We fog orchards and standing water for growers whose ground is too steep or wet for a tractor.
We need a multirotor drone that carries a thermal fogger and lays hot fog from just above the canopy.

1. We will take 60 a year.
2. It must carry 5 kg of fogging liquid, with any fuel included, and turn at least 0.25 l/min of liquid into hot fog.
3. It must fly for at least 10 minutes fully loaded.
4. Take-off mass must stay under 30 kg. At full power it must lift at least 1.5 times that mass, because we work in gusts.
5. With the rotors turning it must fit in a circle of 2.5 m, the width of our landing spots.
6. For the van it must pack into 1.1 x 1.1 m and 0.85 m high with its batteries on. One person must do this without tools.
7. It must fly on two of the packs we already own: 22.2 V, 16 Ah, 80 x 240 x 94 mm, 2 kg each.
8. It must survive a 3 g landing at full mass, also when one side touches first. It works outdoors in dust and its own fog.
9. If the fogger's heat fails, the liquid and any fuel must stop within 2 seconds, and the drone must still fly home.
10. We repair in the field. A bent leg or arm must be replaceable with hand tools, from stock we can buy locally.
11. Each drone should cost us no more than 6,500 dollars in parts and labour, without packs.
12. The builder is a small metalworking shop. It can't lay up composites, and it has one welder for thin stainless steel.

---

**What the numbers ask for**

1. **Mass and lift.** I budget 20.5 kg with packs and empty tanks, so 25.5 kg loaded. At the 30 kg limit the rotors must lift 30 x 1.5 = 45 kg.

2. **Heat.** Fogging 0.3 l/min of pure water takes 5 g/s x 2.6 kJ/g = 13 kW. An oil carrier needs less.

**Getting it off the ground**

3. **Six rotors of 720 mm.** They stand on a 750 mm radius, so neighbouring tips pass with 30 mm between them. I estimate 50 kg of lift at 4,000 rpm.
   - Four of these rotors would lift only 33 kg. Four 880 mm rotors restore the disc area, but each motor then needs 1.8 times the torque, 4.6 N m against a rating of 2.5.
   - Eight rotors at the same spacing need a 980 mm radius and a 2.68 m circle, which is too wide.

4. **Packs in series, 44.4 V.** Full thrust draws 165 A, within the 180 A plugs. In parallel each plug would carry the same, but the board behind them 330 A. Each pack has one keyed plug, which is also the isolator.

5. **Direct drive.** A 100 rpm/V outrunner turns each propeller without a gearbox.
   - In hover it takes 44.4 V x 10 A = 444 W at about 2,800 rpm, at most 1.5 N m. It is rated at 2.5 N m, with a 5 N m peak.
   - Full speed takes 28 A, or about 2.5 N m at 85% efficiency. That uses the whole rating, so it is for gusts only.
   - Two 6901 bearings carry the shaft. The lower one takes the 82 N of full thrust against a shoulder, and a 45 N wave spring loads both.

6. **Hinged blades.** They are injection moulded in PA6-GF30, in a left and a right tool. They swing out by rotation and fold along the arm. An estimated pull of 1,450 N over (24 - 6.2) x 5.8 = 103 mm² at the pivot gives 14 MPa. With bending, the neck beside it bears an estimated 21 MPa. The hole's notch and fatigue are still to be worked out.

**Packing six arms around a hot fogger**

7. **Arms fold down.** The hinge pin lies 33 mm below the arm's axis, so thrust presses the stop faces together. An upward fold would put 82 N x 512 mm = 42 N m on the latch, about 700 N in every full climb. Here the latch holds only the arm's weight and landing shocks. Its set screws preload it to an estimated 700 N.

8. **A stop for each arm.** The arms hang at 60 to 84 degrees to miss skids, tanks and burner. A heel on each sleeve meets a polyurethane buffer on an adjustable screw. The fog outlet lies in one arm's path, so it comes off first, by a toggle latch. The satellite receivers' masts fold too, under a screw collar.

9. **Arm tube, 35 x 1 mm aluminium 6061-T6.** At the sleeve's mouth 82 N x 433 mm over 883 mm³ gives 40 MPa. Sleeve and pod clamp it, and an M4 bolt with a lock nut runs right through each.

**A frame the shop and the price allow**

10. **Plates and tubes.** A moulded shell would need large tools paid for by 60 drones a year. The hub is therefore two 3 mm phenolic laminate plates 42 mm apart, with tabbed walls and turned posts between them. Skids, braces and rails are sawn 22 x 1 mm aluminium tube, and the legs 22 x 1.5 mm.

11. **One tee for twelve joints.** The 17 degree splay is built into the four leg sockets, so every other joint is square.
    - With one skid down at 3 g and 30 kg, each leg takes 441 N. The lever to the socket is 161 mm, and 71 N m over 464 mm³ gives 153 MPa. The push along the leg makes it 157 MPa, with no help counted from the rails.
    - 6061-T6 yields at about 240 MPa. A 1 mm wall would bear 221 MPa, with little to spare, and save only 0.2 kg.

**Making fog**

12. **Petrol pulse-jet burner.** An electric heater of 14 kW would draw 315 A, five times the hover current. A burner with a fan needs a blower for all its air, while a pulse jet, once a small pump has started it, draws its own past a floating PTFE diaphragm. Petrol at 1.6 l/h gives 0.33 g/s x 43 kJ/g = 14 kW.

13. **Cool where it matters.** Chamber, cone and resonator are stainless 304 inside a jacket and a 54 mm fog pipe. The neck to the carburettor thins to a 1.5 mm wall to slow the heat. Liquid enters the resonator near its end, through two open noses. The 0.6 mm dosing jets sit in the cold box: 0.28 mm² x 11 m/s x 0.8 gives 0.15 l/min each.

14. **Safe when the flame dies.** A pressure switch senses the pulses and opens within 0.5 s. Petrol and liquid valves then fall shut. With the fogger off, a normally open valve vents the petrol tank. The fogger has its own converter and fuse, so its failure leaves the flight supply alone.

15. **Tanks.** Two liquid tanks hold about 2.4 l each and hang on the left legs, opposite the burner. Petrol sits outside the box, on a rear shelf.

**How the pieces are made**

- Hub plates, walls, deck, tray and tank bars: routed laminate, with round-ended slots for the cutter.
- Hinge blocks, sleeves, links, levers and blade clamps: milled 7075-T6, anodised.
- Pods, tees, leg sockets, hangers and bar clamps: milled 6061-T6. The pod's ribbed floor cools the speed controller.
- Stator carriers, bells and posts: turned 6061-T6. Shafts: turned 420 stainless.
- Fogger box: 1 mm 5052-H32 sheet, laser cut, bent and riveted.
- Burner: rolled, sawn, turned and bent stainless, TIG welded, with bought elbows.
- Carburettor: milled 6061-T6, with a turned brass jet and needle.
- Tanks: rotomoulded HDPE, 2.5 mm wall.
- Bought: motor parts, controllers, pumps, valves, switches, receivers, latches, fittings and screws.

**Leads and hoses**

- Power and signal leads run through hinge and tube, with a slack loop in the hub for the fold. Each needs a heat-shrink sleeve, not in the model yet, where the arm's two M4 bolts cross the tube. The tube's drilled holes are deburred and its chips shaken out before the leads go in, and a round-ended 4 mm rod parts the leads ahead of each bolt.
- One seven-core cable runs down a leg to a round plug on the box.
- Petrol hoses stay outside the box, with a clip on every barb.

**Order of assembly**

1. Weld the burner from the inside out. Build the carburettor.
2. Rivet the box and shelf, and screw on the petrol and vent valves. Bolt on carburettor and burner, then fit pumps, liquid valve and switch board.
3. Slide the rails through the hangers. Add braces, legs, skids, tank bars and leg sockets.
4. Fit blocks, stops, posts and electronics to the bottom plate, and bolt it to the leg sockets. Add walls and top plate.
5. Bolt on the arms and fit their latches. Set each stop through its hole in the top plate, with the arm hanging on it.
6. Balance each propeller as a unit and screw it on.
7. Fit masts and tanks, plug in the leads through the hatch, close the deck and strap on the packs.

For service, the skid slips off both its legs, and a leg then slides out downward through its loosened clamps, once any cable ties on it are cut. An arm comes off once its latch is open, its hinge bolt is out and its leads are unplugged under the deck.

**Check against the brief**

The sums still owed in points 4, 8 and 11, and the full balance point and the arm's drops after them, hold up the release of the model that follows.

1. 60 a year: met by process choice; only blades and tanks need moulds.
2. 5 kg and 0.25 l/min: tank room met, with 4.8 l of liquid and 1.8 l of petrol, filled to the 5 kg limit. The jets pass 0.3 l/min. Full vaporising is to be tested, since water leaves only 1 kW spare. If the fog is wet, smaller jets for 0.25 l/min would leave about 3 kW.
3. 10 minutes: to be tested. 80% of 16 Ah at 60 A gives 12.8 minutes. At 28.5 kg it is about 71 A and 10.8 minutes, at 30 kg about 77 A and just under 10. If the measured current is higher, the pieces must be lightened.
4. Under 30 kg: not shown. The budget is 25.5 kg, but an early estimate of the pieces is nearer 23.5 kg empty, or 28.5 kg loaded, so their masses must be added up before release and the first one must be weighed. Lift of 45 kg: to be tested against the estimated 50.
5. 2.5 m circle: met, 2.22 m.
6. Packed size: met, about 1.00 x 0.94 x 0.77 m, with the outlet off and the masts folded. No tools are needed. Straight after a flight the outlet and its latch are hot, so they must cool first or be handled in heat-proof gloves.
7. Existing packs: met for voltage, size and mass; each needs the keyed plug fitted. The buyer must still say whether they can give 165 A, and 330 A for moments.
8. 3 g landing: to be tested. The legs bear 157 MPa if front and rear share evenly. A collapse would bring petrol and hot burner down together, so they need that margin. On one skid, each leg socket pulls two screws in the hub's laminate with about 1,400 N each. The laminate's bending round the sockets must be calculated first, and the plate backed with metal if it falls short. The landing test must prove the laminate too, since legs this strong may no longer bend first. Dust and fog: to be tested, as the motor bells are vented.
9. Shut-off in 2 s: to be tested; about 1 s expected. Flying home: met, as the rotors and the flight supply don't depend on the fogger.
10. Field repair: met for legs and arms as to hand tools and sawn tube. Whether 22 x 1.5 and 35 x 1 mm in 6061-T6 are stocked locally is a question for the buyer. An arm's new tube is cross-drilled with a hand drill, guided by the holes in sleeve and pod, for its two M4 bolts. Turned posts glued into the tube would call for a prepared spare. The rotor is set square to the hinge first, and the leads hang out through the pod's nose, without its lens, until the tube is drilled. The pod's sealing ring is glued to the new tube.
11. 6,500 dollars: not costed. Parts, moulds and labour must be priced before release. Stock tube, flat plates, one common tee and bought elbows serve it.
12. Shop limits: met; no composite lay-up, and all welding is on the burner.

Trade-offs I accept: as the liquid drains, the balance point moves about 50 mm sideways, which the rotors must trim. If all of that falls on the full load, 45 kg of lift with the usual motor mixing asks 8.5 kg of one rotor that gives 8.3, so the full balance point must be found and corrected.

Not accepted, but open: a dropped arm loads its stop with an estimated 6 kN. The sleeve, hinge bolt, hinge block and hub plates that bear it also hold the arm in flight, so their stresses must be calculated, and they must first survive repeated drops without a crack.

design.py (build123d, millimetres) builds the pieces and their assembly, and ends with product, the parts list, where each made piece names the folder of its shop programs. Its other words: bodies: what moves as one, the first standing still; joins: how the copies of a body hold; joints: a tree, each at 0 in the pose drawn; stops: copies that meet at the end of a range; followers: pushed along until they touch; springs: their two ends; cables: drawn only; order: each copy with the way it comes from, and how far; show: about six seconds of the product at work; yearly: how many are made in a year; spec: the ratings, loads, sizes and flows of such a product; drives: what moves each axis; tools: tool points with their payload; balances: it walks, flies, swims or balances. Part 1 of 5:

FILE: design.py
"""Hexacopter with a pulse-jet thermal ."""
import math
from bisect import bisect
from itertools import accumulate

from build123d import *


X, Y, Z = Vector(1, 0, 0), Vector(0, 1, 0), Vector(0, 0, 1)
BOTH = (1, -1)
PITCH = {3: 0.5, 4: 0.7, 5: 0.8, 6: 1.0, 8: 1.25, 10: 1.0, 20: 1.5}  # M10 and M20 are fine threads
CLEAR = {3: 3.4, 4: 4.5, 5: 5.5, 6: 6.6}
M3_DEPTH, SINK_D, HEAD_ROOM = 8, 6.72, 6  # countersink for ISO 10642 M3, counterbore for ISO 4762 M3

# ---- Hub
ARM_ANGLES = range(0, 360, 60)
ROTOR_R, FOLD_R, ARM_Z = 750, 250, 619
HUB_Z, PLATE_T, HUB_GAP = 584, 3, 42
HUB_FLOOR = HUB_Z + PLATE_T
HUB_ROOF = HUB_FLOOR + HUB_GAP
HUB_TOP = HUB_ROOF + PLATE_T
HUB_CORNER = (231.8, 26)
WALL_R, WALL_L, TAB_X, TAB_L = 209, 188, 50, 24
HATCH_D, DECK_D = 240, 276
DECK_POST_R, WALL_POST_R, ARM_POST, POST_D = 129, 190, (180, 18.5), 6  # posts between the plates
STACK = [(a * 32, b * 32) for a in BOTH for b in BOTH]  # screws of the board stack
POWER_BOARD_D, BOARD_T, BOARD_LIFT, TRAY_LIFT, TRAY_W = 150, 1.6, 5, 8, 76
PLUG_R, PLUG_H, AUXILIARY_XS, SENSE_AT = 75, 4.5, (-9, 9), (52, -30)  # mouths of the XT sockets, and the voltage sensor's socket
PAD_T, CONTROLLER = 3, (44, 68, 17)
MODULE, MODULE_XS, MODULE_Y, MODULE_SCREW = (44, 36, 14), (-46, 0, 46), -160, 17  # fogger converter, flight supply and radio
TERMINAL_X, TERMINAL_Y, TERMINAL_W, TERMINAL_H, CABLE_LUG_T = 10, 62, 13, 10, 2  # the battery leads are bolted to the power board
TERMINAL_PINS, TERMINAL_HOLE = [(2.54 * a, 2.54 * b) for a in range(-2, 3) for b in range(-2, 3)], 1.6
AERIAL_X, AERIAL_Y, AERIAL_L = 62, 192, 172
SOCKET_X, SOCKET_Y, SOCKET_BODY, SOCKET_POLE, SOCKET_FLANGE_T, SOCKET_FIXING = 36, 166, (40, 18), 10, 4, 26  # one keyed two-pole socket for each pack
SOCKET_LOW, SOCKET_TOP, PLUG_TOP, PLUG_GRIP = -18, 10, 38, 0.02
LEAD_HOLE, LEAD_HOLE_D, MAST_LEAD_HOLES = (-126, -152), 10, [(s * 211, 33) for s in BOTH]
PACK, PACK_X, PACK_Y, PACK_CAP, PACK_NOTCH = (80, 240, 94), 40.5, -5, 22, (28, 12, 1.5)
STRAP_YS, STRAP_W, STRAP_T = (-62, 42), 25, 1.5
BALANCE_PLUG, BALANCE_AT, BALANCE_LEAN = (18, 6, 9), (26, 126, 752), 40
LEAD_TIE_W, LEAD_TIE_T, MAST_LEAD_D, MAST_TIE_ZS, LEG_LEAD_D, LEG_TIE_S = 2.5, 1, 2.5, (142, 80), 5, (520, 390)

# ---- Masts
MAST_X, MAST_FEET = 210, [(a * 17, b * 9) for a in BOTH for b in BOTH]
MAST_PIN_Z, MAST_POST_H, COLLAR_Z, COLLAR_LIFT, MAST_FOOT_T, MAST_SLOT, MAST_SLOT_Z = 11, 24, 18, 7.5, 3, 4.2, 4.5
ROD_D, ROD_Z, ROD_L, PUCK_Z, PUCK_D = 4, 32, 158, 194, 74
STEM = [(0, MAST_PIN_Z - 4), (4, MAST_PIN_Z - 4), (4, 45.2), (3.2, 46), (ROD_D / 2 + 0.025, 46), (ROD_D / 2 + 0.025, ROD_Z), (0, ROD_Z)]
COLLAR = [(5.05, COLLAR_Z), (7, COLLAR_Z), (7, 33), (5.2, 44), (4, 44), (4, MAST_POST_H + 2), (5.05, MAST_POST_H + 2)]
PUCK_SEAT = [(ROD_D / 2 + 0.025, PUCK_Z - 12), (3.5, PUCK_Z - 12), (7, PUCK_Z - 2), (16, PUCK_Z - 2), (16, PUCK_Z), (0, PUCK_Z), (0, ROD_Z + ROD_L), (ROD_D / 2 + 0.025, ROD_Z + ROD_L)]

# ---- Arm hinge: x runs outward from the joint face, z up from the arm's axis
ARM_D, TUBE_WALL, TUBE_X, TUBE_L = 35, 1, 4, 434
CLAMP_PLAY, SLIT, LEAD_IN = 0.05, 2, 0.4
HINGE_W, FORK_W, BLOCK_L, HEAD_L, FLANGE_T = 44, 30, 48, 18, 10
HINGE_TOP, HEAD_LOW, FLANGE_LOW, CABLE_WAY_LOW, CABLE_WAY_TOP = 19, -39, -27, -3, 8
CABLE_WAY_Z = (CABLE_WAY_LOW + CABLE_WAY_TOP) / 2
BLOCK_WINDOW, BLOCK_WINDOW_AT, BLOCK_WEB = (32, 11), (-33.5, -11), 20  # the web between the two windows carries the stop screw
BLOCK_SCREWS = [(x, s * 18.5) for x in (-43.5, -24) for s in BOTH]
FOLD_PIN, CATCH_PIN, LEVER_PIN, NOSE = (-12, -33), (-6, 26), (25.5, 25.5), (12, 26.5)
LINK_W, LINK_PLAY, EAR_W, LEVER_W, EAR_TOP = 12, 0.4, 30, 25, 31
NOSE_W, NOSE_END, POST_GAP, POST_X, LIP_X, LEDGE_X, SEAT_PLAY = 18.4, 20, 18.8, 9, 12.8, 16.5, 0.3  # the nose pin lies between a ledge and a lip on each post
NOSE_PIN_D, NOSE_PIN_HOLE = 4.01, 4.05  # a 4 m6 dowel, a slip fit that is set with retaining compound, so that the lever's eyes bear no hoop stress
SLEEVE_D, SLEEVE_L, SLEEVE_LUGS, SLEEVE_LUG_Z, SLEEVE_LUG_W, SLEEVE_PIN_X = 39, 67, (30, 60), -23.5, 12, 36
BUSH_D, BUSH_L, SLEEVE_WAY_D, SLEEVE_SLIT_X = 7, FORK_W - 0.2, 30, 20
LATCH_PIN_D, LATCH_PIN_THREAD, FOLD_PIN_D, FOLD_HEAD_SEAT = 4, 5, 5, (9, 1.5)
LATCH_SCREW_L, LATCH_SCREW_YS = 8, [s * (EAR_W + POST_GAP) / 4 for s in BOTH]  # set screws in the sleeve's posts tension the latch
LATCH_SCREW_RISE, POST_BACK = 25, 9  # they lean up from the nose pin, so that their key passes over the block's ears while the latch is shut
LATCH_PRELOAD = PITCH[3] / 2  # half a turn past touching
# A heel on the sleeve meets a polyurethane buffer on a screw in the block, and ends the fold. A dropped arm's 7 J squeeze it by 2.5 mm, with 6 kN and 100 N m
HEEL_R, HEEL_ROOT_R, HEEL_L, HEEL_W, HEEL_ANGLE, HEEL_ROOM, HEEL_NOTCH = 4.5, 6.5, 17, 20, 232, (28, -10.5), (-38, 22)
STOP_X, STOP_THREAD, STOP_SCREW_L, STOP_HEAD_T, BUFFER_D, BUFFER_T = -27.5, 8, 16, 2.5, 18, 6
KEY_HOLE = 5.5  # over each stop screw, in block, top plate and mast base: it is set with the arm hanging on it
FOLD_RANGES = (84, 82, 67, 60, 84, 75)  # as the stop screws are set: each arm hangs clear of skid, tanks and burner
ARM_PIN_D, POD_NUT_SPOT_D = 4.2, 10  # a bolt at each end runs through both walls of the tube, which is drilled through the holes in sleeve and pod
FOLD_BUSH = [(FOLD_PIN_D / 2, 0), (BUSH_D / 2 - 0.2, 0), (BUSH_D / 2 + 0.02, 0.6), (BUSH_D / 2 + 0.02, BUSH_L), (FOLD_PIN_D / 2, BUSH_L)]

# ---- Pod: x runs outward from the rotor's axis. Rows: x, half width, height above and below the arm's axis, fullness
POD = [(-113, 24.5, 20, 19.5, 2), (-99, 25.5, 20, 19.5, 2), (-85, 25.5, 20, 19.5, 2.1), (-71, 26.5, 20, 19.5, 2.3), (-57, 30, 20, 19.5, 2.7),
       (-43, 35.5, 20, 19.5, 3.3), (-29, 40.5, 20, 19, 4), (-15, 43, 20, 19, 4.6), (-1, 44, 20, 19, 5), (13, 42.5, 20, 18.5, 5),
       (27, 38.5, 19.5, 18, 5), (38, 32.5, 16, 17, 5), (45, 27, 11.5, 16, 4.8), (51, 21, 5.5, 15, 4.5)]
POD_BAY, POD_BAY_ENDS = [(-60, 22), (-43, 30), (-27, 36.5), (-8, 39), (24, 35), (26, 20)], (40, 37)  # room of the speed controller
POD_FLOOR, POD_ROOF, POD_NOSE, MOTOR_SEAT, MOTOR_STEP, CLAMP_GAP = -13, 11, 43, 14, -44, 0.5
POD_CLAMP_SCREWS = [(x, s * 21.3) for x in (-104, -92) for s in BOTH]
POD_NOSE_SCREWS = [(32, s * 26.5) for s in BOTH]
CLAMP_SEAT, NOSE_SEAT, POD_PIN_X, ESC_SCREW_X, ESC_SPOT_D = 4, -8, -76, -6, 11
POD_END, POD_SEAT_L, POD_DRAFT = POD[0][0], 55, 0.04
RIB_X, RIB_PITCH, RIBS, RIB_GAP, RIB_ROOT = -48, 6, 15, 3, -15.5
FLANK_X, FLANK_TOP = -84, -5  # the ribs run on up the flanks, where the housing has these half widths between them
FLANK_ROOTS = (19, 19, 19, 19, 23.5, 26.5, 29.5, 32, 34.5, 37, 38.5, 39.5, 40, 40.5, 39.5, 39, 38, 37.5, 36.5, 33, 30)
POD_COLLAR = (43, ARM_D, 4)
WINDOW_W, LAMP_X, LAMP_BOARD, LENS_W, LENS_BROW = 28, 41, (23, 9.4, 1), 38, -4
ESC = (50, 46, 16)

# ---- Motor, 100 rpm/V, 36 slots and 40 poles
MOTOR_D, RING_BORE, STATOR_D, STATOR_BORE, SLOTS, POLES = 85, 82, 77, 32, 36, 40
STATOR_Z, STATOR_H, RING_Z, BELL_Z, BELL_WEB, BELL_TOP = 24, 18, 18, 47, 50, 57
BEARING_D, SHAFT_D, BEARING_W, BEARING_RACES, BEARING_ZS = 24, 12, 6, (15.8, 16.4), (12.5, 38.5)  # 6901-2RS
BEARING_TOP = BEARING_ZS[1] + BEARING_W
MOTOR_SCREWS = [(20 * math.cos(math.radians(a)), 20 * math.sin(math.radians(a))) for a in range(45, 360, 90)]
PHASE_X, PHASE_D, PILOT_D, PILOT_POCKET, LIP_D = -30, 8, 32, 1.8, 21
# The lower bearing is pressed against the carrier's shoulder and takes the thrust. The upper one slides in its seat, on a wave spring that loads both with 45 N
WAVE_SPRING, WAVE_SPRING_H, BEARING_SLIP = (23.5, 19.5, 0.25), 1.5, 0.02
SHOULDER_ZS = (BEARING_ZS[0] + BEARING_W, BEARING_ZS[1] - WAVE_SPRING_H)
CARRIER = [(BEARING_D / 2, BEARING_ZS[0] + 0.3), (BEARING_D / 2 + 0.3, BEARING_ZS[0]), (PILOT_D / 2 - 0.35, BEARING_ZS[0]), (PILOT_D / 2 - 0.05, BEARING_ZS[0] + 0.3),
           (PILOT_D / 2 - 0.05, MOTOR_SEAT), (42, MOTOR_SEAT), (42, 17), (25, 17), (25, 21), (17.5, 21), (17.5, STATOR_Z), (STATOR_BORE / 2 - 0.02, STATOR_Z),
           (STATOR_BORE / 2 - 0.02, 45.5), (STATOR_BORE / 2 - 0.52, 46), (BEARING_D / 2 + 0.5, 46), ((BEARING_D + BEARING_SLIP) / 2, 45.5),
           ((BEARING_D + BEARING_SLIP) / 2, SHOULDER_ZS[1]), (LIP_D / 2, SHOULDER_ZS[1]), (LIP_D / 2, SHOULDER_ZS[0]), (BEARING_D / 2, SHOULDER_ZS[0])]
BELL = [(7, BELL_WEB), (39.5, BELL_WEB), (39.5, 44), (RING_BORE / 2 - 0.3, 44), (RING_BORE / 2 - 0.03, 44.5), (RING_BORE / 2 - 0.03, BELL_Z), (MOTOR_D / 2, BELL_Z), (MOTOR_D / 2, 51),
        (39.5, 54), (17, 54), (17, BELL_TOP), (9.1, BELL_TOP), (9.1, 55), (7.3, 55), (7, 54.7)]
SHAFT_END, SHAFT_THREAD, SHAFT_SLIP_D = BEARING_ZS[0], 11, SHAFT_D - 0.03
SHAFT = [(0, SHAFT_END), (SHAFT_D / 2 - 0.5, SHAFT_END), (SHAFT_SLIP_D / 2, SHAFT_END + 0.5), (SHAFT_SLIP_D / 2, BEARING_ZS[1] - 1), (SHAFT_D / 2, BEARING_ZS[1]), (SHAFT_D / 2, BEARING_TOP),
         (6.8, BEARING_TOP), (7.02, BEARING_TOP + 0.6), (7.02, 55), (8.97, 55), (8.97, 59.5), (8.47, 60), (0, 60)]
VENTS, VENT_R, SPOKE_W = 6, (22, 36), 7

# ---- Propeller, 720 mm. Rows: span from the pivot, leading edge y and z, trailing edge y and z, thickness, and that of the edges
PIVOT_X, PIVOT_D, PIVOT_THREAD, ROOT_R, ROOT_T, WASHER_T, PROP_GAP = 26, 6, 5, 12, 5.8, 1, 8
LOWER_T, UPPER_T, CLAMP_R, CLAMP_BORES = 5, 4, 14, (18, 10)
BLADE_RING, RING_GROOVE_W, RING_GROOVE_DEPTH = (12, 2), 2.5, 1.4  # an O-ring, squeezed by a fifth, gives each blade its friction
BLADE_Z = BELL_TOP + LOWER_T + WASHER_T + ROOT_T / 2
PROP_TOP = BELL_TOP + LOWER_T + PROP_GAP + UPPER_T
BLADE_RING_Z = (ROOT_T / 2 + WASHER_T + PROP_TOP - UPPER_T + RING_GROOVE_DEPTH - BLADE_Z) / 2
PROP_SCREWS = [(a * 7.5, b * 10) for a in BOTH for b in BOTH]  # four M3 on a circle of 25
# The sections' centres lie near the root's plane, so that the pull of 1450 N offsets the thrust's bending: 21 MPa in the neck at 4000 rpm
BLADE = [(6, 11, 0, -11, 0, 5.6, 3), (17, 13, 0, -15, 0, 5.6, 2.8), (27, 16, 2.5, -22, -2.5, 5.4, 1.8), (42, 19, 5.5, -31, -7.5, 4.8, 1), (65, 21, 7.5, -38, -10, 4.4, 0.8),
         (100, 21, 7, -36, -9, 4.3, 0.8), (122, 20.2, 6.3, -33.6, -7.7, 4.2, 0.8), (145, 19, 5.5, -31, -6.5, 4, 0.8), (190, 17, 4, -26, -4.5, 3.6, 0.8), (235, 14, 3.2, -21, -3, 3.1, 0.8),
         (275, 11, 2.5, -17, -2, 2.6, 0.8), (305, 8, 1.8, -14, -1.3, 2.2, 0.8), (324, 4, 1.2, -11, -0.7, 1.9, 0.8), (334, -3, 0.6, -9, -0.2, 1.4, 0.8)]
SPACER, POST_RECESS = (5.5, 3.2), (5.6, 0.8)  # the posts stand in recesses of the upper clamp
ROTOR_ANGLES = (93, 2, 178, 86, 151, 31)
BLADE_SWINGS = ((0, 0), (0, 0), (0, 0), (0, -3), (1, 2), (-4, 3))

# ---- Landing gear, tube 22 x 1, legs 22 x 1.5
GEAR_D, TEE_D, TEE_FLOOR, TEE_H, LUG_W, LUG_X, LUG_END, LUG_R = 22, 27, 13, 34, 10, 17.5, 20.5, 4.2
SKID_X, SKID_L, LEG_Y, SPLAY, RAIL_Y, RAIL_Z = 295, 562, 121, 17, 73, 168
SKID_Z = TEE_D / 2
LEG_REACH = (HUB_Z - SKID_Z) / math.cos(math.radians(SPLAY))
LEG_L, LEG_WALL = 574, 1.5
LEG_TOP_X = SKID_X - LEG_REACH * math.sin(math.radians(SPLAY))
BRACE_S = (RAIL_Z - SKID_Z) / math.cos(math.radians(SPLAY))
BRACE_X = SKID_X - BRACE_S * math.sin(math.radians(SPLAY))
BRACE_L, RAIL_L = 2 * (LEG_Y - TEE_FLOOR), 2 * (BRACE_X - TEE_FLOOR)
TEE_SCREW_Z, TEE_SLIT_Z, SOCKET_BASE, SOCKET_L, SOCKET_SLIT_Z = TEE_H - 4.5, 16.5, 12, 46, -20
SOCKET_DEPTH, SOCKET_SCREW_Z = TEE_FLOOR + LEG_L + SOCKET_L - LEG_REACH, 6 - SOCKET_L
SOCKET_SCREWS = [(a * 14, b * 14) for a in BOTH for b in BOTH]
SKID_PLUG = [(0, -12), (9.5, -12), (10.25, -10), (10.25, 0), (11, 0), (11, 2), (10, 3), (0, 3)]
HANGER_T, HANGER_SCREWS = 6, [(s * 10, 29) for s in BOTH]
HANGER_CLAMP_Z = -21

# ---- Tanks
TANK, TANK_R, TANK_NECK_Y, TANK_COCK_Y = (118, 236, 106), 28, 78, 78
FUEL_TANK, FUEL_TANK_R, FUEL_COCK_Y, FUEL_AIR_AT = (100, 200, 110), 24, -70, (-12, 64)
TANK_WALL, NECK_D, NECK_H, NECK_R, CAP_D, CAP_H, COCK_D = 2.5, 42, 26, 6, 54, 22, 10
NECK_PITCH, NECK_THREAD_H, NECK_THREAD_Z, CAP_PLAY = 4, 1.6, -14, 0.55  # two moulded turns
CAP_VENT, CAP_VALVE, TANK_AIR_Z = 1, (14, 8), -7.5  # the petrol cap's vent leads through a relief valve
SUMP_D, SUMP_H, SUMP_R, COCK_PLUG_Z, COCK_BARB_Z = 20, 10, 3, -17, -30
HOSE_D, LINE_D, BARB_L, CLIP_AT = 6, 4, 12, 2  # hose 6 x 4 and PTFE line 4 x 2.5
BARB = [(2.2, 0), (2.2, 8), (2.6, 8), (1.8, BARB_L)]  # for a hose of 4 mm bore
TANK_S, BAR_X, BAR_W, BAR_L, BAR_SCREW_Y, BAR_CLAMP_H = (244, 448), 18, 36, 300, 15, 16
TIE_Y, FUEL_TIE_Y, TANK_TIE, FUEL_TIE, TIE_SLOT = 42, 42, (7.6, 1.5), (5, 1.2), 7  # a tank's ties are drawn to 150 N, take 210 N in a 3 g landing, and break at 540 N

# ---- Fogger box: from the middle of its underside
BOX_AT, BOX_W, BOX_L, BOX_H = Vector(-69, 64, 183), 196, 376, 113
SHEET_T, BEND_R, BOX_FLANGE, FLANGE_INSET = 1, 1.5, 18, 1.5
RIVET_HOLE, CLINCH_HOLE = 3.1, 4.2
RIVET_X, RIVET_ZS, FLOOR_RIVET_YS = 88, {-1: (34, 99), 1: (49, 99)}, (-100, 100)
PUMP_AT, PUMP_SCREWS = (67, 55), [(a * 22, b * 20.5) for a in BOTH for b in BOTH]
VALVE_AT, VALVE_SCREW = (-36, 77), 28
PUMP_PORTS, VALVE_OUTLETS, AIR_PORTS = (-16, 0, 16), (-5.5, 5.5), (-7, 7)  # an outlet and two inlets; two outlets; inlet and outlet
VALVE_W, DOSING_JET, DOSING_JET_L = 26, 0.6, 12  # a dosing jet in each of the valve's outlets, where the line is cold, passes 0.15 l/min at 0.6 bar
UNIONS, UNION_D, INLET_D, BULKHEAD_L, DRAINS, GROMMET_D = [(3, 61), (61, 94)], 12, 14, 14, [(-30, 13), (63, 13)], 10  # bulkhead threads M12 x 1 and M14 x 1
INLETS, BRASS_INLET, BOX_PLUG, BOX_PLUG_D = [(-162, 35), (110, 35)], (30, 88), (-162, 69), 16
PULSE_HOLE, SPARK_HOLE, AIR_HOLE, VALVE_LEAD_HOLE = (172, 54), (16, 58), (174, 101), (-70, 22)
STRAP_EYES, EYE_RIVETS = {-1: (-37, 66), 1: (-137, 58)}, (-11, 11)
# Toggle latch: y runs inward from the lid's edge, z up from its top. The bail's pin lies 1.3 past the dead centre
KEEPER_DROP, KEEPER_RIVETS, LATCH_RIVETS = 8, (-4.5, 4.5), [(s * 4.5, 41) for s in BOTH]
TOGGLE_PIN, BAIL_PIN, BAIL_END, BAIL_D, BAIL_W = (14, 3.6), (24, 4), (-2, 0.8), 2, 13
AIR_PUMP_AT, COIL_AT, FLAME_SWITCH_AT, FOOT_SCREW = (-35, 110), (50, -25), (30, 150), 18
EARTH_LUG_D, EARTH_LUG_HOLE, EARTH_LUG_T, EARTH_LUG_L, EARTH_BARREL, EARTH_BARREL_Z = 8, 4.3, 0.8, 12, (3.2, 5), 1.8  # DIN 46234 4-1, on the ignition's earth lead, under a carburettor screw
FUEL_VALVE_AT, FUEL_PORTS = (30, 22), [(10, 0, 13, X), (-10, 0, 13, -X)]  # outside the box, under the tank's shelf: outlet and inlet
DUMP_VALVE_AT, DUMP_PORT = (-36, 22), (0, 0, 55, Z)  # beside it; without current it lets the tank's pressure out, downward and 180 mm from the burner
SWITCH_BOARD, SWITCH_BOARD_AT, SWITCH_BOARD_LIFT = (80, 70), (-32, -50), 6
SWITCH_BOARD_SCREWS = [(a * 35, b * 30) for a in BOTH for b in BOTH]
SWITCH_SOCKETS = [(-18, -27), (3, -27), (22, -27), (22, 27), (3, 27), (-18, 27), (-34, 8), (-27, 27)]  # fogger cable, liquid valve, liquid pump, ignition, fuel valve, air pump, flame switch, dump valve
# The shelf's leg spans the rear wall, bears on the floor's bend, and hangs on both side panels by two rows of rivets
SHELF_T, SHELF_R, SHELF_W, SHELF_LEG_W, SHELF_Z, SHELF_DROP, SHELF_L, SHELF_SLOT = 2, 2, 112, 192, 42, 39, 94, 26.5
SHELF_RIVETS, CORNER_RIVETS = ([(s * x, z) for s in BOTH for z in (10, 33)] for x in (60, RIVET_X))
SHELF_TAPER, FUEL_TANK_Y = (8, 48), 66  # the tank leaves room for the rear latch's bail

# ---- Burner: z runs with the gas from the jacket's rear end, x toward the box
BURNER_AT = Vector(129, 240, 241)
JACKET_D, JACKET_L, JACKET_T, END_T, JACKET_HOLE, SEAM_GAP = 112, 209, 0.6, 1, 40, 0.1
AIR_SLOTS, AIR_SLOT_R, AIR_SLOT = 8, 43, (19, 9.5)
PIPE_D, PIPE_T, ELBOW_R, ELBOW_Z, CROSS_L, OUTLET_L, CROSS_RISE, OUTLET_LEAN = 54, 0.6, 70, 590, 168, 60, 12.5, 10
CROSS_SEAM = 110
LINER_D, LINER_T, LINER_Z, LINER_HOLE = 72, 0.5, 20, 30
CHAMBER_D, CHAMBER_T, CHAMBER_Z, CHAMBER_L, CONE_L, CHAMBER_HEAD_T = 54, 1.5, 20, 115, 50, 2  # 290 cm3
RESONATOR_D, RESONATOR_T, RESONATOR_TAIL, SPIDER_Z = 22, 1, 130, ELBOW_Z - 20  # hot, the resonator grows 6 mm, and its spider slides in the fog pipe
RESONATOR_Z = CHAMBER_Z + CHAMBER_L + CONE_L
SPIGOT_D, SPIGOT_SLIP_D, SPIGOT_BORE, SPIGOT_L, SPIGOT_LAP, STUD_D, STUD_THREAD = 52.6, 52.1, 50, 24, 3, 12, 10.5
# The spigot is welded into the outlet's elbow, and slips into the pipe with play for the raw tube's bore
SPIGOT = [(SPIGOT_BORE / 2, 0), (SPIGOT_SLIP_D / 2 - 0.4, 0), (SPIGOT_SLIP_D / 2, 1.5), (SPIGOT_SLIP_D / 2, SPIGOT_L - SPIGOT_LAP - 1), (SPIGOT_D / 2, SPIGOT_L - SPIGOT_LAP),
          (SPIGOT_D / 2, SPIGOT_L), (SPIGOT_BORE / 2, SPIGOT_L)]
NECK_Z, BOSS_D, BOSS_X, BOSS_L, NECK_BORE, NECK_THREAD = 55, 26, 21.5, 10.5, 16, 20
CONE = [(CHAMBER_D / 2 - CHAMBER_T, 0), (CHAMBER_D / 2, 0), (CHAMBER_D / 2, 10), (RESONATOR_D / 2 + 0.5, CONE_L - 4), (RESONATOR_D / 2 + 0.5, CONE_L),
        (RESONATOR_D / 2 - RESONATOR_T, CONE_L), (RESONATOR_D / 2 - RESONATOR_T, CONE_L - 4.5), (CHAMBER_D / 2 - CHAMBER_T, 9.5)]
INJECTOR_ZS, INJECTOR_BOSS_D, INJECTOR_BOSS_X, INJECTOR_BOSS_L, INJECTOR_AF = (31, 90), 14, 25, 12, 12
INJECTOR_NOSE, INJECTOR_BORE, INJECTOR_HOLE = 35, 3, 9  # both noses reach into the resonator, and are open, so that they drain
# The line's compression fitting, M10 x 1: the nut drives the ferrule into a cone of 60 degrees, which closes it on the line
INJECTOR_TOP, INJECTOR_HEX_ZS, LINE_THREAD, LINE_THREAD_L, LINE_SOCKET = 32, (16, 22), 10, 8, (4.05, 7)
FERRULE_D, FERRULE_BAND, FERRULE_ANGLE, LINE_NUT_AF, LINE_NUT_ZS = 6, 2, 60, 14, (-6, 4, 8)
FERRULE_CONE = (FERRULE_D - LINE_SOCKET[0]) / 2 / math.tan(math.radians(FERRULE_ANGLE / 2))
INJECTOR = [(INJECTOR_BORE / 2, -INJECTOR_NOSE), (3, -INJECTOR_NOSE), (3, -10), (3.3, -10), (4, -9.3), (4, -2.5), (3.1, -2.5), (3.1, 0), (5, 0), (5, INJECTOR_HEX_ZS[0]),
            *[(7, z) for z in INJECTOR_HEX_ZS], (4.2, INJECTOR_HEX_ZS[1]), *[(r, INJECTOR_TOP - LINE_THREAD_L) for r in (4.2, LINE_THREAD / 2)], (LINE_THREAD / 2, INJECTOR_TOP - 0.7),
            (4.3, INJECTOR_TOP), (FERRULE_D / 2, INJECTOR_TOP), (LINE_SOCKET[0] / 2, INJECTOR_TOP - FERRULE_CONE), *[(d / 2, INJECTOR_TOP - LINE_SOCKET[1]) for d in (LINE_SOCKET[0], INJECTOR_BORE)]]
# The outlet's latch lies on the outer side of its bend. The bail's two springs pull with 60 N, its pin lies 3.8 past the dead centre, and a sprung catch hooks over the toggle
PIPE_LATCH_ANGLE, PIPE_LATCH_Y, PIPE_KEEPER_AT, PIPE_PINS, PIPE_LATCH_W = 10, 22, (0.3, 6), ((14, 4), (24, 3.4)), 11
PIPE_BAIL_W, CATCH_AT, CATCH_W = 16, (35.5, 2.8), 5
SPRING_D, SPRING_WIRE, SPRING_TURNS, SPRING_L, SPRING_START, SPRING_PLUG_L = 3.4, 1, 13, 14.3, 3.8, 2.5  # wound close, 13 long when free; 25 N/mm
BAIL_STRETCH, BAIL_SLEEVE, BAIL_ROD = 0.6, (2.2, 1.5, 9), (1.4, 10)  # inside the springs the bail's rods slide in the yoke's sleeves, as the toggle passes its dead centre
PIPE_RIVET_AT, PIPE_RIVET_GRIP, SPIGOT_SLOT, OUTLET_SEAM = (155, 12), 0.75, 6, (10, 1, 0.15)  # the rivet's inner head runs in a slot of the spigot, and keeps the outlet from turning
LUG_T, BURNER_HANGER_X, PIPE_LUG_L = 2, 140, 60

# ---- Carburettor: x from the box's wall, z up from the neck's axis
CARB_L, CARB_W, CARB_LOW, CARB_TOP, THROAT_X, CARB_SCREW_Y = 34, 38, -13, 43, 17, 14.5
SPARK_Z, JET_Z, VALVE_ROOM, GASKET_T, GASKET_GAP, NECK_FLANGE_T = 13, 28, (30, 9), 1, 0.8, 5
CAP_SCREWS = [(a * 12, b * 14.5) for a in BOTH for b in BOTH]
# Air passes the diaphragm at its rim and through its windows. The intake's 58 mm2 in all draw 4.8 g/s, for 1.6 l/h of petrol and 14 kW
VALVE_T, DIAPHRAGM_D, DIAPHRAGM_T, DIAPHRAGM_GAP, AIR_CAP_H = 2, 26, 0.5, 1, 11
VALVE_SLOTS, DIAPHRAGM_WINDOWS, VALVE_SPOKE = (8, 12), (4.2, 7), 2
AIR_ROOM, AIR_INLET, THROAT_D, NECK_WAY, TAP_Z = (26, 7), (12, 7), 16, 25, 13
CHIMNEY_D, CHIMNEY_ROOM = 10, (6.4, 3)  # leads the starting air into the hollow diaphragm screw, which blows it over the jet's mouth
MANIFOLD_PORTS, MANIFOLD_Z, MANIFOLD_L = (5.5, -5.5), 9, 20  # from the air pump, and to the petrol tank
CARB_AT = Vector(BOX_AT.X + BOX_W / 2, BURNER_AT.Y - NECK_Z, BURNER_AT.Z)
NECK_L = BURNER_AT.X - BOSS_X - BOSS_L - (CARB_AT.X + CARB_L)
NECK_RING, NECK_RING_SEAT = (22, 1.1), 22.2  # a graphite ring, drawn as squeezed from 1.5 mm: the flange is screwed down on metal
NECK_WAIST, NECK_COLLAR = 19, (23, 3)  # the thin waist keeps the chamber's heat from the carburettor
NECK = [(NECK_BORE / 2, 0), (19, 0), (19, NECK_FLANGE_T), (NECK_WAIST / 2, NECK_FLANGE_T), *[(d / 2, NECK_L - NECK_COLLAR[1]) for d in (NECK_WAIST, NECK_COLLAR[0])], (NECK_COLLAR[0] / 2, NECK_L),
        (9, NECK_L), (9, NECK_L + 3), (NECK_THREAD / 2, NECK_L + 3), (NECK_THREAD / 2, NECK_L + 9), (9, NECK_L + 10), (NECK_BORE / 2, NECK_L + 10)]
JET = [(0.4, -18), (1, -18), (2, -15), (2, -9), (2.4, -9), (3, -8.4), (3, -2), (2.3, -2), (2.3, 0), (4.7, 0), (4.7, 4), *[(r, z + 4) for r, z in BARB], (1.25, BARB_L + 4), (1.25, -12), (0.4, -12.3)]
NEEDLE = [(0, -22.6), (0.2, -22.6), (1.2, -17.5), (1.2, -14), (2, -14), (2.5, -13.5), (2.5, -8.6), (1.9, -8.6), (1.9, -6.6), (3.65, -6.6), (3.65, -5.6), (2.5, -5.6), (2.5, -3.6),
          (3.65, -3.6), (3.65, 0), (4.5, 0), (4.5, 3.5), (4, 4), (0, 4)]
NEEDLE_OUT, NEEDLE_SHUT, NEEDLE_SLOT, JET_AF = 2, 0.4, (1, 1.2), 8  # as set, its point leaves 0.18 mm2 of the jet open, for 1.6 l/h from the tank's 10 kPa
NEEDLE_GLAND, NEEDLE_RING, NEEDLE_RING_Z = (7.4, 6.5), (5, 1.5), -4.6  # the O-ring seals the needle and keeps its setting


# ---------------------------------------------------------------- features
def at(x, y, z, way=Z):
    """A place whose z axis points along way: out of the work, for a hole or a screw."""
    return Plane((x, y, z), z_dir=way).location


def polar(r, angle, across=0):
    v = Vector(r, across).rotate(Axis.Z, angle)
    return v.X, v.Y


def bore(d, depth, *places):
    with Locations(*places):
        Cylinder(d / 2, depth, align=(Align.CENTER, Align.CENTER, Align.MAX), mode=Mode.SUBTRACT)


def tap(d, depth, *places):
    """A blind thread, with the pilot drilled three pitches deeper."""
    bore(d, depth, *places)
    bore(round(d - PITCH[d], 1), depth + 3 * PITCH[d], *places)


def sink(depth, *places):
    """A hole for an ISO 10642 M3 screw."""
    bore(CLEAR[3], depth, *places)
    with Locations(*places):
        Cone(CLEAR[3] / 2, SINK_D / 2, (SINK_D - CLEAR[3]) / 2, align=(Align.CENTER, Align.CENTER, Align.MAX), mode=Mode.SUBTRACT)


def lead_in(d, *places):
    with Locations(*places):
        Cone(d / 2, d / 2 + LEAD_IN, LEAD_IN, align=(Align.CENTER, Align.CENTER, Align.MAX), mode=Mode.SUBTRACT)


def boss(d, height, *places):
    with Locations(*places):
        Cylinder(d / 2, height, align=(Align.CENTER, Align.CENTER, Align.MIN))


def block(xs, ys, zs, mode=Mode.ADD):
    with Locations((min(xs), min(ys), min(zs))):
        Box(abs(xs[1] - xs[0]), abs(ys[1] - ys[0]), abs(zs[1] - zs[0]), align=Align.MIN, mode=mode)


def about(width):
    return -width / 2, width / 2


def outline(*corners):
    """A face through corners (u, v) or (u, v, radius)."""
    with BuildSketch() as sketch:
        area = sum(a[0] * b[1] - a[1] * b[0] for a, b in zip(corners, corners[1:] + corners[:1]))
        Polygon(*[c[:2] for c in (corners if area > 0 else corners[::-1])], align=None)
        for c in corners:
            if len(c) > 2:
                fillet(sketch.vertices().sort_by_distance(c[:2])[0], c[2])
    return sketch.sketch


def turn(profile):
    revolve(Plane.XZ * outline(*profile), Axis.Z)


def slit(plane, length, depth):
    """A clamp's slit, along the plane's x axis from its round end at the origin."""
    with BuildSketch(plane) as sketch:
        with Locations((length / 2, 0)):
            SlotCenterToCenter(length, SLIT)
    extrude(sketch.sketch, -depth, mode=Mode.SUBTRACT)


def make_turned(profile):
    with BuildPart() as piece:
        turn(profile)
    return piece.part


def make_ring(outside, inside, length):
    with BuildPart() as ring:
        boss(outside, length, at(0, 0, 0))
        bore(inside, length, at(0, 0, length))
    return ring.part


def barb(place):
    add(place * make_turned([(1.25, 0), *BARB, (1.25, BARB_L)]))


def push_in(d, *places):
    """A collet socket for a hose of that outside diameter."""
    boss(d + 5, 10, *places)
    bore(d, 10, *[place * Pos(0, 0, 10) for place in places])


def make_tube(d, wall, length):
    return make_ring(d, d - 2 * wall, length)


# ---------------------------------------------------------------- hub
BLOCK_HOLES = [polar(FOLD_R + x, a, y) for a in ARM_ANGLES for x, y in BLOCK_SCREWS]
DECK_POSTS = [polar(DECK_POST_R, a) for a in ARM_ANGLES]
ROOF_POSTS = [polar(WALL_POST_R, a + 30) for a in ARM_ANGLES] + [polar(ARM_POST[0], a, s * ARM_POST[1]) for a in ARM_ANGLES for s in BOTH]
SOCKET_HOLES = [(a * LEG_TOP_X + x, b * LEG_Y + y) for a in BOTH for b in BOTH for x, y in SOCKET_SCREWS]
MODULE_HOLES = [(x + s * MODULE_SCREW, MODULE_Y) for x in MODULE_XS for s in BOTH]
FLANGE_HOLES = [(a * SOCKET_X + b * SOCKET_FIXING, SOCKET_Y) for a in BOTH for b in BOTH]
TERMINALS = [(s * TERMINAL_X, TERMINAL_Y) for s in (-1, 1)]  # plus, minus
MAST_HOLES = [(s * MAST_X + x, y) for s in BOTH for x, y in MAST_FEET]
KEY_HOLES, MAST_KEY_HOLES = [polar(FOLD_R + STOP_X, a) for a in ARM_ANGLES], [(s * (FOLD_R + STOP_X - MAST_X), 0) for s in BOTH]


def hub_sketch():
    with BuildSketch() as sketch:
        Polygon(*[polar(HUB_CORNER[0], a, s * HUB_CORNER[1]) for a in ARM_ANGLES for s in (-1, 1)], align=None)
        fillet(sketch.vertices(), 3)
        with PolarLocations(WALL_R, 6, 30), Locations((0, TAB_X), (0, -TAB_X)):
            SlotOverall(TAB_L + 7, PLATE_T + 0.2, rotation=90, mode=Mode.SUBTRACT)
    return sketch.sketch


def make_bottom_plate():
    with BuildPart() as plate:
        extrude(hub_sketch(), PLATE_T)
        with BuildSketch(), PolarLocations(FOLD_R + HEEL_NOTCH[0], len(ARM_ANGLES)):
            RectangleRounded(30, HEEL_NOTCH[1], 3, align=(Align.MIN, Align.CENTER))
        extrude(amount=PLATE_T, mode=Mode.SUBTRACT)
        top = lambda points: [at(x, y, PLATE_T) for x, y in points]
        bore(CLEAR[3], PLATE_T, *top(BLOCK_HOLES + DECK_POSTS + ROOF_POSTS + STACK + MODULE_HOLES))
        bore(CLEAR[4], PLATE_T, *top(SOCKET_HOLES))
        bore(CLEAR[6], PLATE_T, *top([(s * AERIAL_X, AERIAL_Y) for s in BOTH]))
        bore(LEAD_HOLE_D, PLATE_T, *top([LEAD_HOLE]))
    return plate.part


def make_top_plate():
    with BuildPart() as plate:
        extrude(hub_sketch(), PLATE_T)
        top = lambda points: [at(x, y, PLATE_T) for x, y in points]
        bore(HATCH_D, PLATE_T, at(0, 0, PLATE_T))
        sink(PLATE_T, *top(BLOCK_HOLES + ROOF_POSTS))
        sink(PLATE_T, *[at(x, y, 0, -Z) for x, y in MAST_HOLES + FLANGE_HOLES])
        bore(CLEAR[3], PLATE_T, *top(DECK_POSTS))
        bore(KEY_HOLE, PLATE_T, *top(KEY_HOLES))
        with BuildSketch(), Locations(*[(s * SOCKET_X, SOCKET_Y) for s in BOTH]):
            RectangleRounded(*[v + 0.4 for v in SOCKET_BODY], 3.2)
        extrude(amount=PLATE_T, mode=Mode.SUBTRACT)
        bore(LEAD_HOLE_D, PLATE_T, *top(MAST_LEAD_HOLES))
    return plate.part


def make_hub_wall():
    with BuildPart() as wall:
        with BuildSketch() as sketch:
            Rectangle(WALL_L, HUB_GAP - 0.2)
            with GridLocations(2 * TAB_X, 0, 2, 1):
                Rectangle(TAB_L, HUB_GAP + 2 * PLATE_T - 0.2)
            fillet([v for v in sketch.vertices() if abs(v.X) < WALL_L / 2 - 1 and abs(v.Y) < HUB_GAP / 2], 1.6)
        extrude(amount=PLATE_T)
    return wall.part


def make_deck():
    with BuildPart() as deck:
        with BuildSketch():
            Circle(DECK_D / 2)
            with Locations(*[(s * (PACK_X + PACK[0] / 2 + 1), y) for s in BOTH for y in STRAP_YS]):
                SlotCenterToCenter(STRAP_W + 1, 4, rotation=90, mode=Mode.SUBTRACT)
        extrude(amount=PLATE_T)
        sink(PLATE_T, *[at(x, y, PLATE_T) for x, y in DECK_POSTS])
    return deck.part


def make_hub_post():
    with BuildPart() as post:
        boss(POST_D, HUB_GAP, at(0, 0, 0))
        tap(3, M3_DEPTH, at(0, 0, HUB_GAP), at(0, 0, 0, -Z))
    return post.part


def make_controller_tray():
    with BuildPart() as tray:
        with BuildSketch():
            RectangleRounded(TRAY_W, TRAY_W, 6)
        extrude(amount=PLATE_T)
        bore(CLEAR[3], PLATE_T, *[at(x, y, PLATE_T) for x, y in STACK])
    return tray.part


def make_power_board():
    with BuildPart() as board:
        boss(POWER_BOARD_D, BOARD_T, at(0, 0, 0))
        bore(3.2, BOARD_T, *[at(x, y, BOARD_T) for x, y in STACK])
        bore(TERMINAL_HOLE, BOARD_T, *[at(x + u, y + v, BOARD_T) for x, y in TERMINALS for u, v in TERMINAL_PINS])
    return board.part


def make_damping_pad():
    with BuildPart() as pad:
        with BuildSketch():
            RectangleRounded(CONTROLLER[0] - 4, CONTROLLER[1] - 8, 3)
        extrude(amount=PAD_T)
    return pad.part


def make_flight_controller():
    w, l, h = CONTROLLER
    with BuildPart() as case:
        block(about(w), about(l), (0, h))
        fillet(case.edges().filter_by(Axis.Z), 4)
        chamfer(case.edges().group_by(Axis.Z)[-1], 1.5)
        for s in BOTH:  # keyed sockets
            for y in (-18, 0, 18):
                block((s * w / 2, s * (w / 2 - 4)), (y - 6, y + 6), (6, 12), Mode.SUBTRACT)
            for x in (-12, 0, 12):
                block((x - 4, x + 4), (s * l / 2, s * (l / 2 - 4)), (6, 12), Mode.SUBTRACT)
    return case.part


def make_module():
    w, l, h = MODULE
    with BuildPart() as case:
        block(about(w), about(l), (0, h))
        fillet(case.edges().filter_by(Axis.Z), 3)
        for x in range(-15, 16, 5):
            block((x - 1, x + 1), about(l), (h - 3, h), Mode.SUBTRACT)
        bore(3, 6, *[at(s * MODULE_SCREW, 0, 0, -Z) for s in BOTH])
    return case.part


def make_aerial():
    return make_turned([(0, 9), (3, 9), (3, 0), (5.5, 0), (5.5, -95), (3.2, -135), (3.2, 2 - AERIAL_L), (2, -AERIAL_L), (0, -AERIAL_L)])


def plug_key(grip=0):
    """Two bevelled corners let the plug in one way only."""
    x, y = (v / 2 - 2 + grip for v in SOCKET_BODY)
    return outline((-x, -y, 1), (x - 5, -y), (x, 5 - y), (x, y - 5), (x - 5, y), (-x, y, 1))


def make_power_socket():
    with BuildPart() as socket:
        with BuildSketch(Plane.XY.offset(SOCKET_LOW)):
            RectangleRounded(*SOCKET_BODY, 3)
        extrude(amount=SOCKET_TOP - SOCKET_LOW)
        with BuildSketch():
            RectangleRounded(2 * SOCKET_FIXING + 8, SOCKET_BODY[1] + 4, 4)
        extrude(amount=SOCKET_FLANGE_T)
        extrude(Plane.XY.offset(SOCKET_TOP) * plug_key(), -16, mode=Mode.SUBTRACT)
        bore(3, SOCKET_FLANGE_T, *[at(s * SOCKET_FIXING, 0, SOCKET_FLANGE_T) for s in BOTH])
    return socket.part


def make_power_plug():
    with BuildPart() as plug:
        with BuildSketch(Plane.XY.offset(SOCKET_TOP)):
            RectangleRounded(*SOCKET_BODY, 5)
        extrude(amount=PLUG_TOP - SOCKET_TOP - 8)
        boss(12, 8, *[at(s * SOCKET_POLE, 0, PLUG_TOP - 8) for s in BOTH])
        extrude(Plane.XY.offset(SOCKET_TOP) * plug_key(PLUG_GRIP), -15)
    return plug.part


def make_terminal():
    with BuildPart() as terminal:
        block(about(TERMINAL_W), about(TERMINAL_W), (0, TERMINAL_H))
        boss(TERMINAL_HOLE - 0.2, BOARD_T + 1, *[at(x, y, 0, -Z) for x, y in TERMINAL_PINS])
        bore(6, TERMINAL_H - 0.5, at(0, 0, TERMINAL_H))
    return terminal.part


def make_cable_lug():
    with BuildPart() as lug:
        with BuildSketch(), Locations((0, 4)):
            SlotCenterToCenter(8, 12, rotation=90)
        extrude(amount=CABLE_LUG_T)
        boss(8.5, 14, at(0, 10, 4.25, Y))
        bore(6.4, CABLE_LUG_T, at(0, 0, CABLE_LUG_T))
    return lug.part


def make_balance_plug():
    w, t, h = BALANCE_PLUG
    with BuildPart() as plug:
        block(about(w), about(t), (0, h))
        for s in BOTH:
            block((s * (w / 2 - 2), s * (w / 2 - 3)), (-t / 2, -t / 2 - 0.8), (2, h))
    return plug.part


def make_lead_tie(d, lead):
    """A cable tie round a rod or tube, and a lead that runs along its +x side."""
    with BuildSketch() as loop:
        Circle(d / 2)
        with Locations(((d + lead) / 2, 0)):
            Circle(lead / 2)
        spread = math.degrees(math.acos((d - lead) / (d + lead)))
        x, y = polar(lead / 2, spread)
        add(outline(polar(d / 2, spread), polar(d / 2, -spread), ((d + lead) / 2 + x, -y), ((d + lead) / 2 + x, y)))
    with BuildPart() as tie:
        extrude(Face(loop.sketch.face().outer_wire().offset_2d(LEAD_TIE_T)), LEAD_TIE_W / 2, both=True)
        block((-d / 2 - 3.5, -d / 2 - 0.5), about(4), about(4))
        extrude(loop.sketch, 2, both=True, mode=Mode.SUBTRACT)
    return tie.part


def make_pack():
    w, l, h = PACK
    with BuildPart() as pack:
        with BuildSketch(Plane.XZ):
            with Locations((0, h / 2)):
                RectangleRounded(w, h, 6)
        extrude(amount=l / 2 - PACK_CAP, both=True)
    return pack.part


def make_pack_cap():
    w, l, h = PACK
    with BuildPart() as cap:
        with BuildSketch(Plane.XZ.offset(l / 2)):
            with Locations((0, h / 2)):
                RectangleRounded(w, h, 6)
        extrude(amount=-PACK_CAP)
        fillet(cap.edges().group_by(Axis.Y)[0], 3)
        with BuildSketch(Plane.XZ.offset(l / 2)):
            with Locations((0, h / 2)):
                RectangleRounded(w - 18, h - 20, 18)
        extrude(amount=-2, mode=Mode.SUBTRACT)
        block(about(PACK_NOTCH[0]), (-l / 2, PACK_NOTCH[1] - l / 2), (h - PACK_NOTCH[2], h), Mode.SUBTRACT)
    return cap.part


def make_strap():
    x, h, t = PACK_X + PACK[0] / 2, PACK[2], STRAP_T
    with BuildPart() as strap:
        extrude(Plane.XZ * outline((-x - t, -PLATE_T - t, t), (x + t, -PLATE_T - t, t), (x + t, h + t, 6 + t), (-x - t, h + t, 6 + t)), STRAP_W / 2, both=True)
        extrude(Plane.XZ * outline((-x, -PLATE_T), (x, -PLATE_T), (x, h, 6), (-x, h, 6)), STRAP_W / 2, both=True, mode=Mode.SUBTRACT)
        block((x + t, x + 6), about(STRAP_W + 7), (18, 36))  # buckle
    return strap.part

# ---------------------------------------------------------------- masts
def make_mast_base():
    with BuildPart() as base:
        with BuildSketch() as feet:
            for x, y in MAST_FEET[:2]:
                SlotCenterToCenter(2 * math.hypot(x, y), 8, rotation=math.degrees(math.atan2(y, x)))
            Circle(8.5)
            fillet([v for v in feet.vertices() if Vector(v).length < 10], 3.2)
        extrude(amount=MAST_FOOT_T)
        boss(14, COLLAR_Z, at(0, 0, 0))
        boss(10, MAST_POST_H, at(0, 0, 0))
        block(about(MAST_SLOT), about(20), (MAST_SLOT_Z, MAST_POST_H), Mode.SUBTRACT)
        bore(3, MAST_FOOT_T, *[at(x, y, MAST_FOOT_T) for x, y in MAST_FEET])
        bore(KEY_HOLE, MAST_FOOT_T, *[at(x, y, MAST_FOOT_T) for x, y in MAST_KEY_HOLES])
        bore(3, 14, at(7, 0, MAST_PIN_Z, X))
    return base.part


def make_mast_stem():
    with BuildPart() as stem:
        turn(STEM)
        for s in BOTH:
            block((s * 2, s * 5), about(10), (0, MAST_POST_H + 1), Mode.SUBTRACT)
        bore(3.05, 4, at(2, 0, MAST_PIN_Z, X))
    return stem.part


def make_mast_collar():
    return make_turned(COLLAR)


def make_mast_rod():
    with BuildPart() as rod:
        boss(ROD_D, ROD_L, at(0, 0, 0))
    return rod.part


def make_puck_seat():
    return make_turned(PUCK_SEAT)


def make_puck():
    r = PUCK_D / 2
    with BuildPart() as puck:
        turn([(0, 0), (r - 11, 0, 12), (r, 6, 4), (r, 13, 4), (r - 11, 19, 12), (r - 15, 19), (r - 15, 18.4), (r - 16, 18.4), (r - 16, 19), (0, 20)])
        boss(7, 6, at(0, 3 - r, 9, -Y))
    return puck.part


# ---------------------------------------------------------------- arm hinge
def latch_pin_hole(pin, width):
    """Reamed for the shoulder, tapped at the far end."""
    mouth = at(pin[0], -width / 2, pin[1], -Y)
    bore(LATCH_PIN_D, width - LATCH_PIN_THREAD + 0.5, mouth)
    bore(3, width, mouth)


def make_hinge_block():
    low, high = HUB_FLOOR - ARM_Z, HUB_ROOF - ARM_Z
    with BuildPart() as hinge:
        side = outline((-BLOCK_L, low), (-HEAD_L, low), (-HEAD_L, HEAD_LOW, 4), (-5, HEAD_LOW), (0, HEAD_LOW + 5), (0, HINGE_TOP), (-HEAD_L, HINGE_TOP), (-HEAD_L, high), (-BLOCK_L, high))
        extrude(Plane.XZ * side, HINGE_W / 2, both=True)
        extrude(Plane.XZ * outline((-12, HINGE_TOP), (0, HINGE_TOP), (0, EAR_TOP, 5), (-12, EAR_TOP, 5)), EAR_W / 2, both=True)
        block((-HEAD_L, 0), about(LINK_W + LINK_PLAY), (HINGE_TOP, EAR_TOP), Mode.SUBTRACT)
        with BuildSketch(Plane.YZ), Locations((0, CABLE_WAY_Z)):  # cable way
            SlotOverall(FORK_W, CABLE_WAY_TOP - CABLE_WAY_LOW)
        extrude(amount=-BLOCK_L, mode=Mode.SUBTRACT)
        block((-HEAD_L, 0), about(FORK_W), (HEAD_LOW, CABLE_WAY_Z), Mode.SUBTRACT)
        block((-BLOCK_L, -HEAD_L), about(HEEL_ROOM[0]), (low, HEEL_ROOM[1]), Mode.SUBTRACT)
        bore(STOP_THREAD, CABLE_WAY_LOW - HEEL_ROOM[1], at(STOP_X, 0, CABLE_WAY_LOW))
        bore(KEY_HOLE, high - CABLE_WAY_TOP, at(STOP_X, 0, high))
        with BuildSketch(Plane.XZ.offset(BLOCK_WEB / 2), Plane.XZ.offset(-HINGE_W / 2)):
            with Locations(BLOCK_WINDOW_AT):
                SlotOverall(*BLOCK_WINDOW, rotation=90)
        extrude(amount=(HINGE_W - BLOCK_WEB) / 2, mode=Mode.SUBTRACT)
        with BuildSketch(Plane.XZ.offset(HINGE_W / 2), Plane.XZ.offset(3 - HINGE_W / 2)):
            with Locations((-HEAD_L / 2, -7)):
                SlotOverall(30, 9, rotation=90)
        extrude(amount=-3, mode=Mode.SUBTRACT)
        tap(3, M3_DEPTH, *[at(x, y, high) for x, y in BLOCK_SCREWS], *[at(x, y, low, -Z) for x, y in BLOCK_SCREWS])
        bore(FOLD_PIN_D, HINGE_W, at(FOLD_PIN[0], HINGE_W / 2, FOLD_PIN[1], Y))
        bore(*FOLD_HEAD_SEAT, at(FOLD_PIN[0], -HINGE_W / 2, FOLD_PIN[1], -Y))
        latch_pin_hole(CATCH_PIN, EAR_W)
    return hinge.part


def make_stop_screw():
    with BuildPart() as screw:
        turn([(0, 0), (BUFFER_D / 2, 0), (BUFFER_D / 2, STOP_HEAD_T), (STOP_THREAD / 2, STOP_HEAD_T), (STOP_THREAD / 2, STOP_HEAD_T + STOP_SCREW_L), (0, STOP_HEAD_T + STOP_SCREW_L)])
        key_socket(STOP_THREAD / 2, STOP_HEAD_T + STOP_SCREW_L, 4)
    return screw.part


def make_stop_buffer():
    return make_turned([(0, 0), (BUFFER_D / 2, 0), (BUFFER_D / 2, -BUFFER_T, 1), (0, -BUFFER_T)])


def on_latch_screw(along, across=0):
    """x and z of a point beside a latch screw's axis, measured from the nose pin."""
    x, z = polar(along, 180 - LATCH_SCREW_RISE, -across)
    return NOSE[0] + x, NOSE[1] + z


LATCH_SCREW_HOLES = [Pos(NOSE[0], y, NOSE[1]) * Rot(0, LATCH_SCREW_RISE - 90, 0) * Pos(0, 0, POST_BACK) for y in LATCH_SCREW_YS]
POST_PEAK = on_latch_screw(POST_BACK, 3)
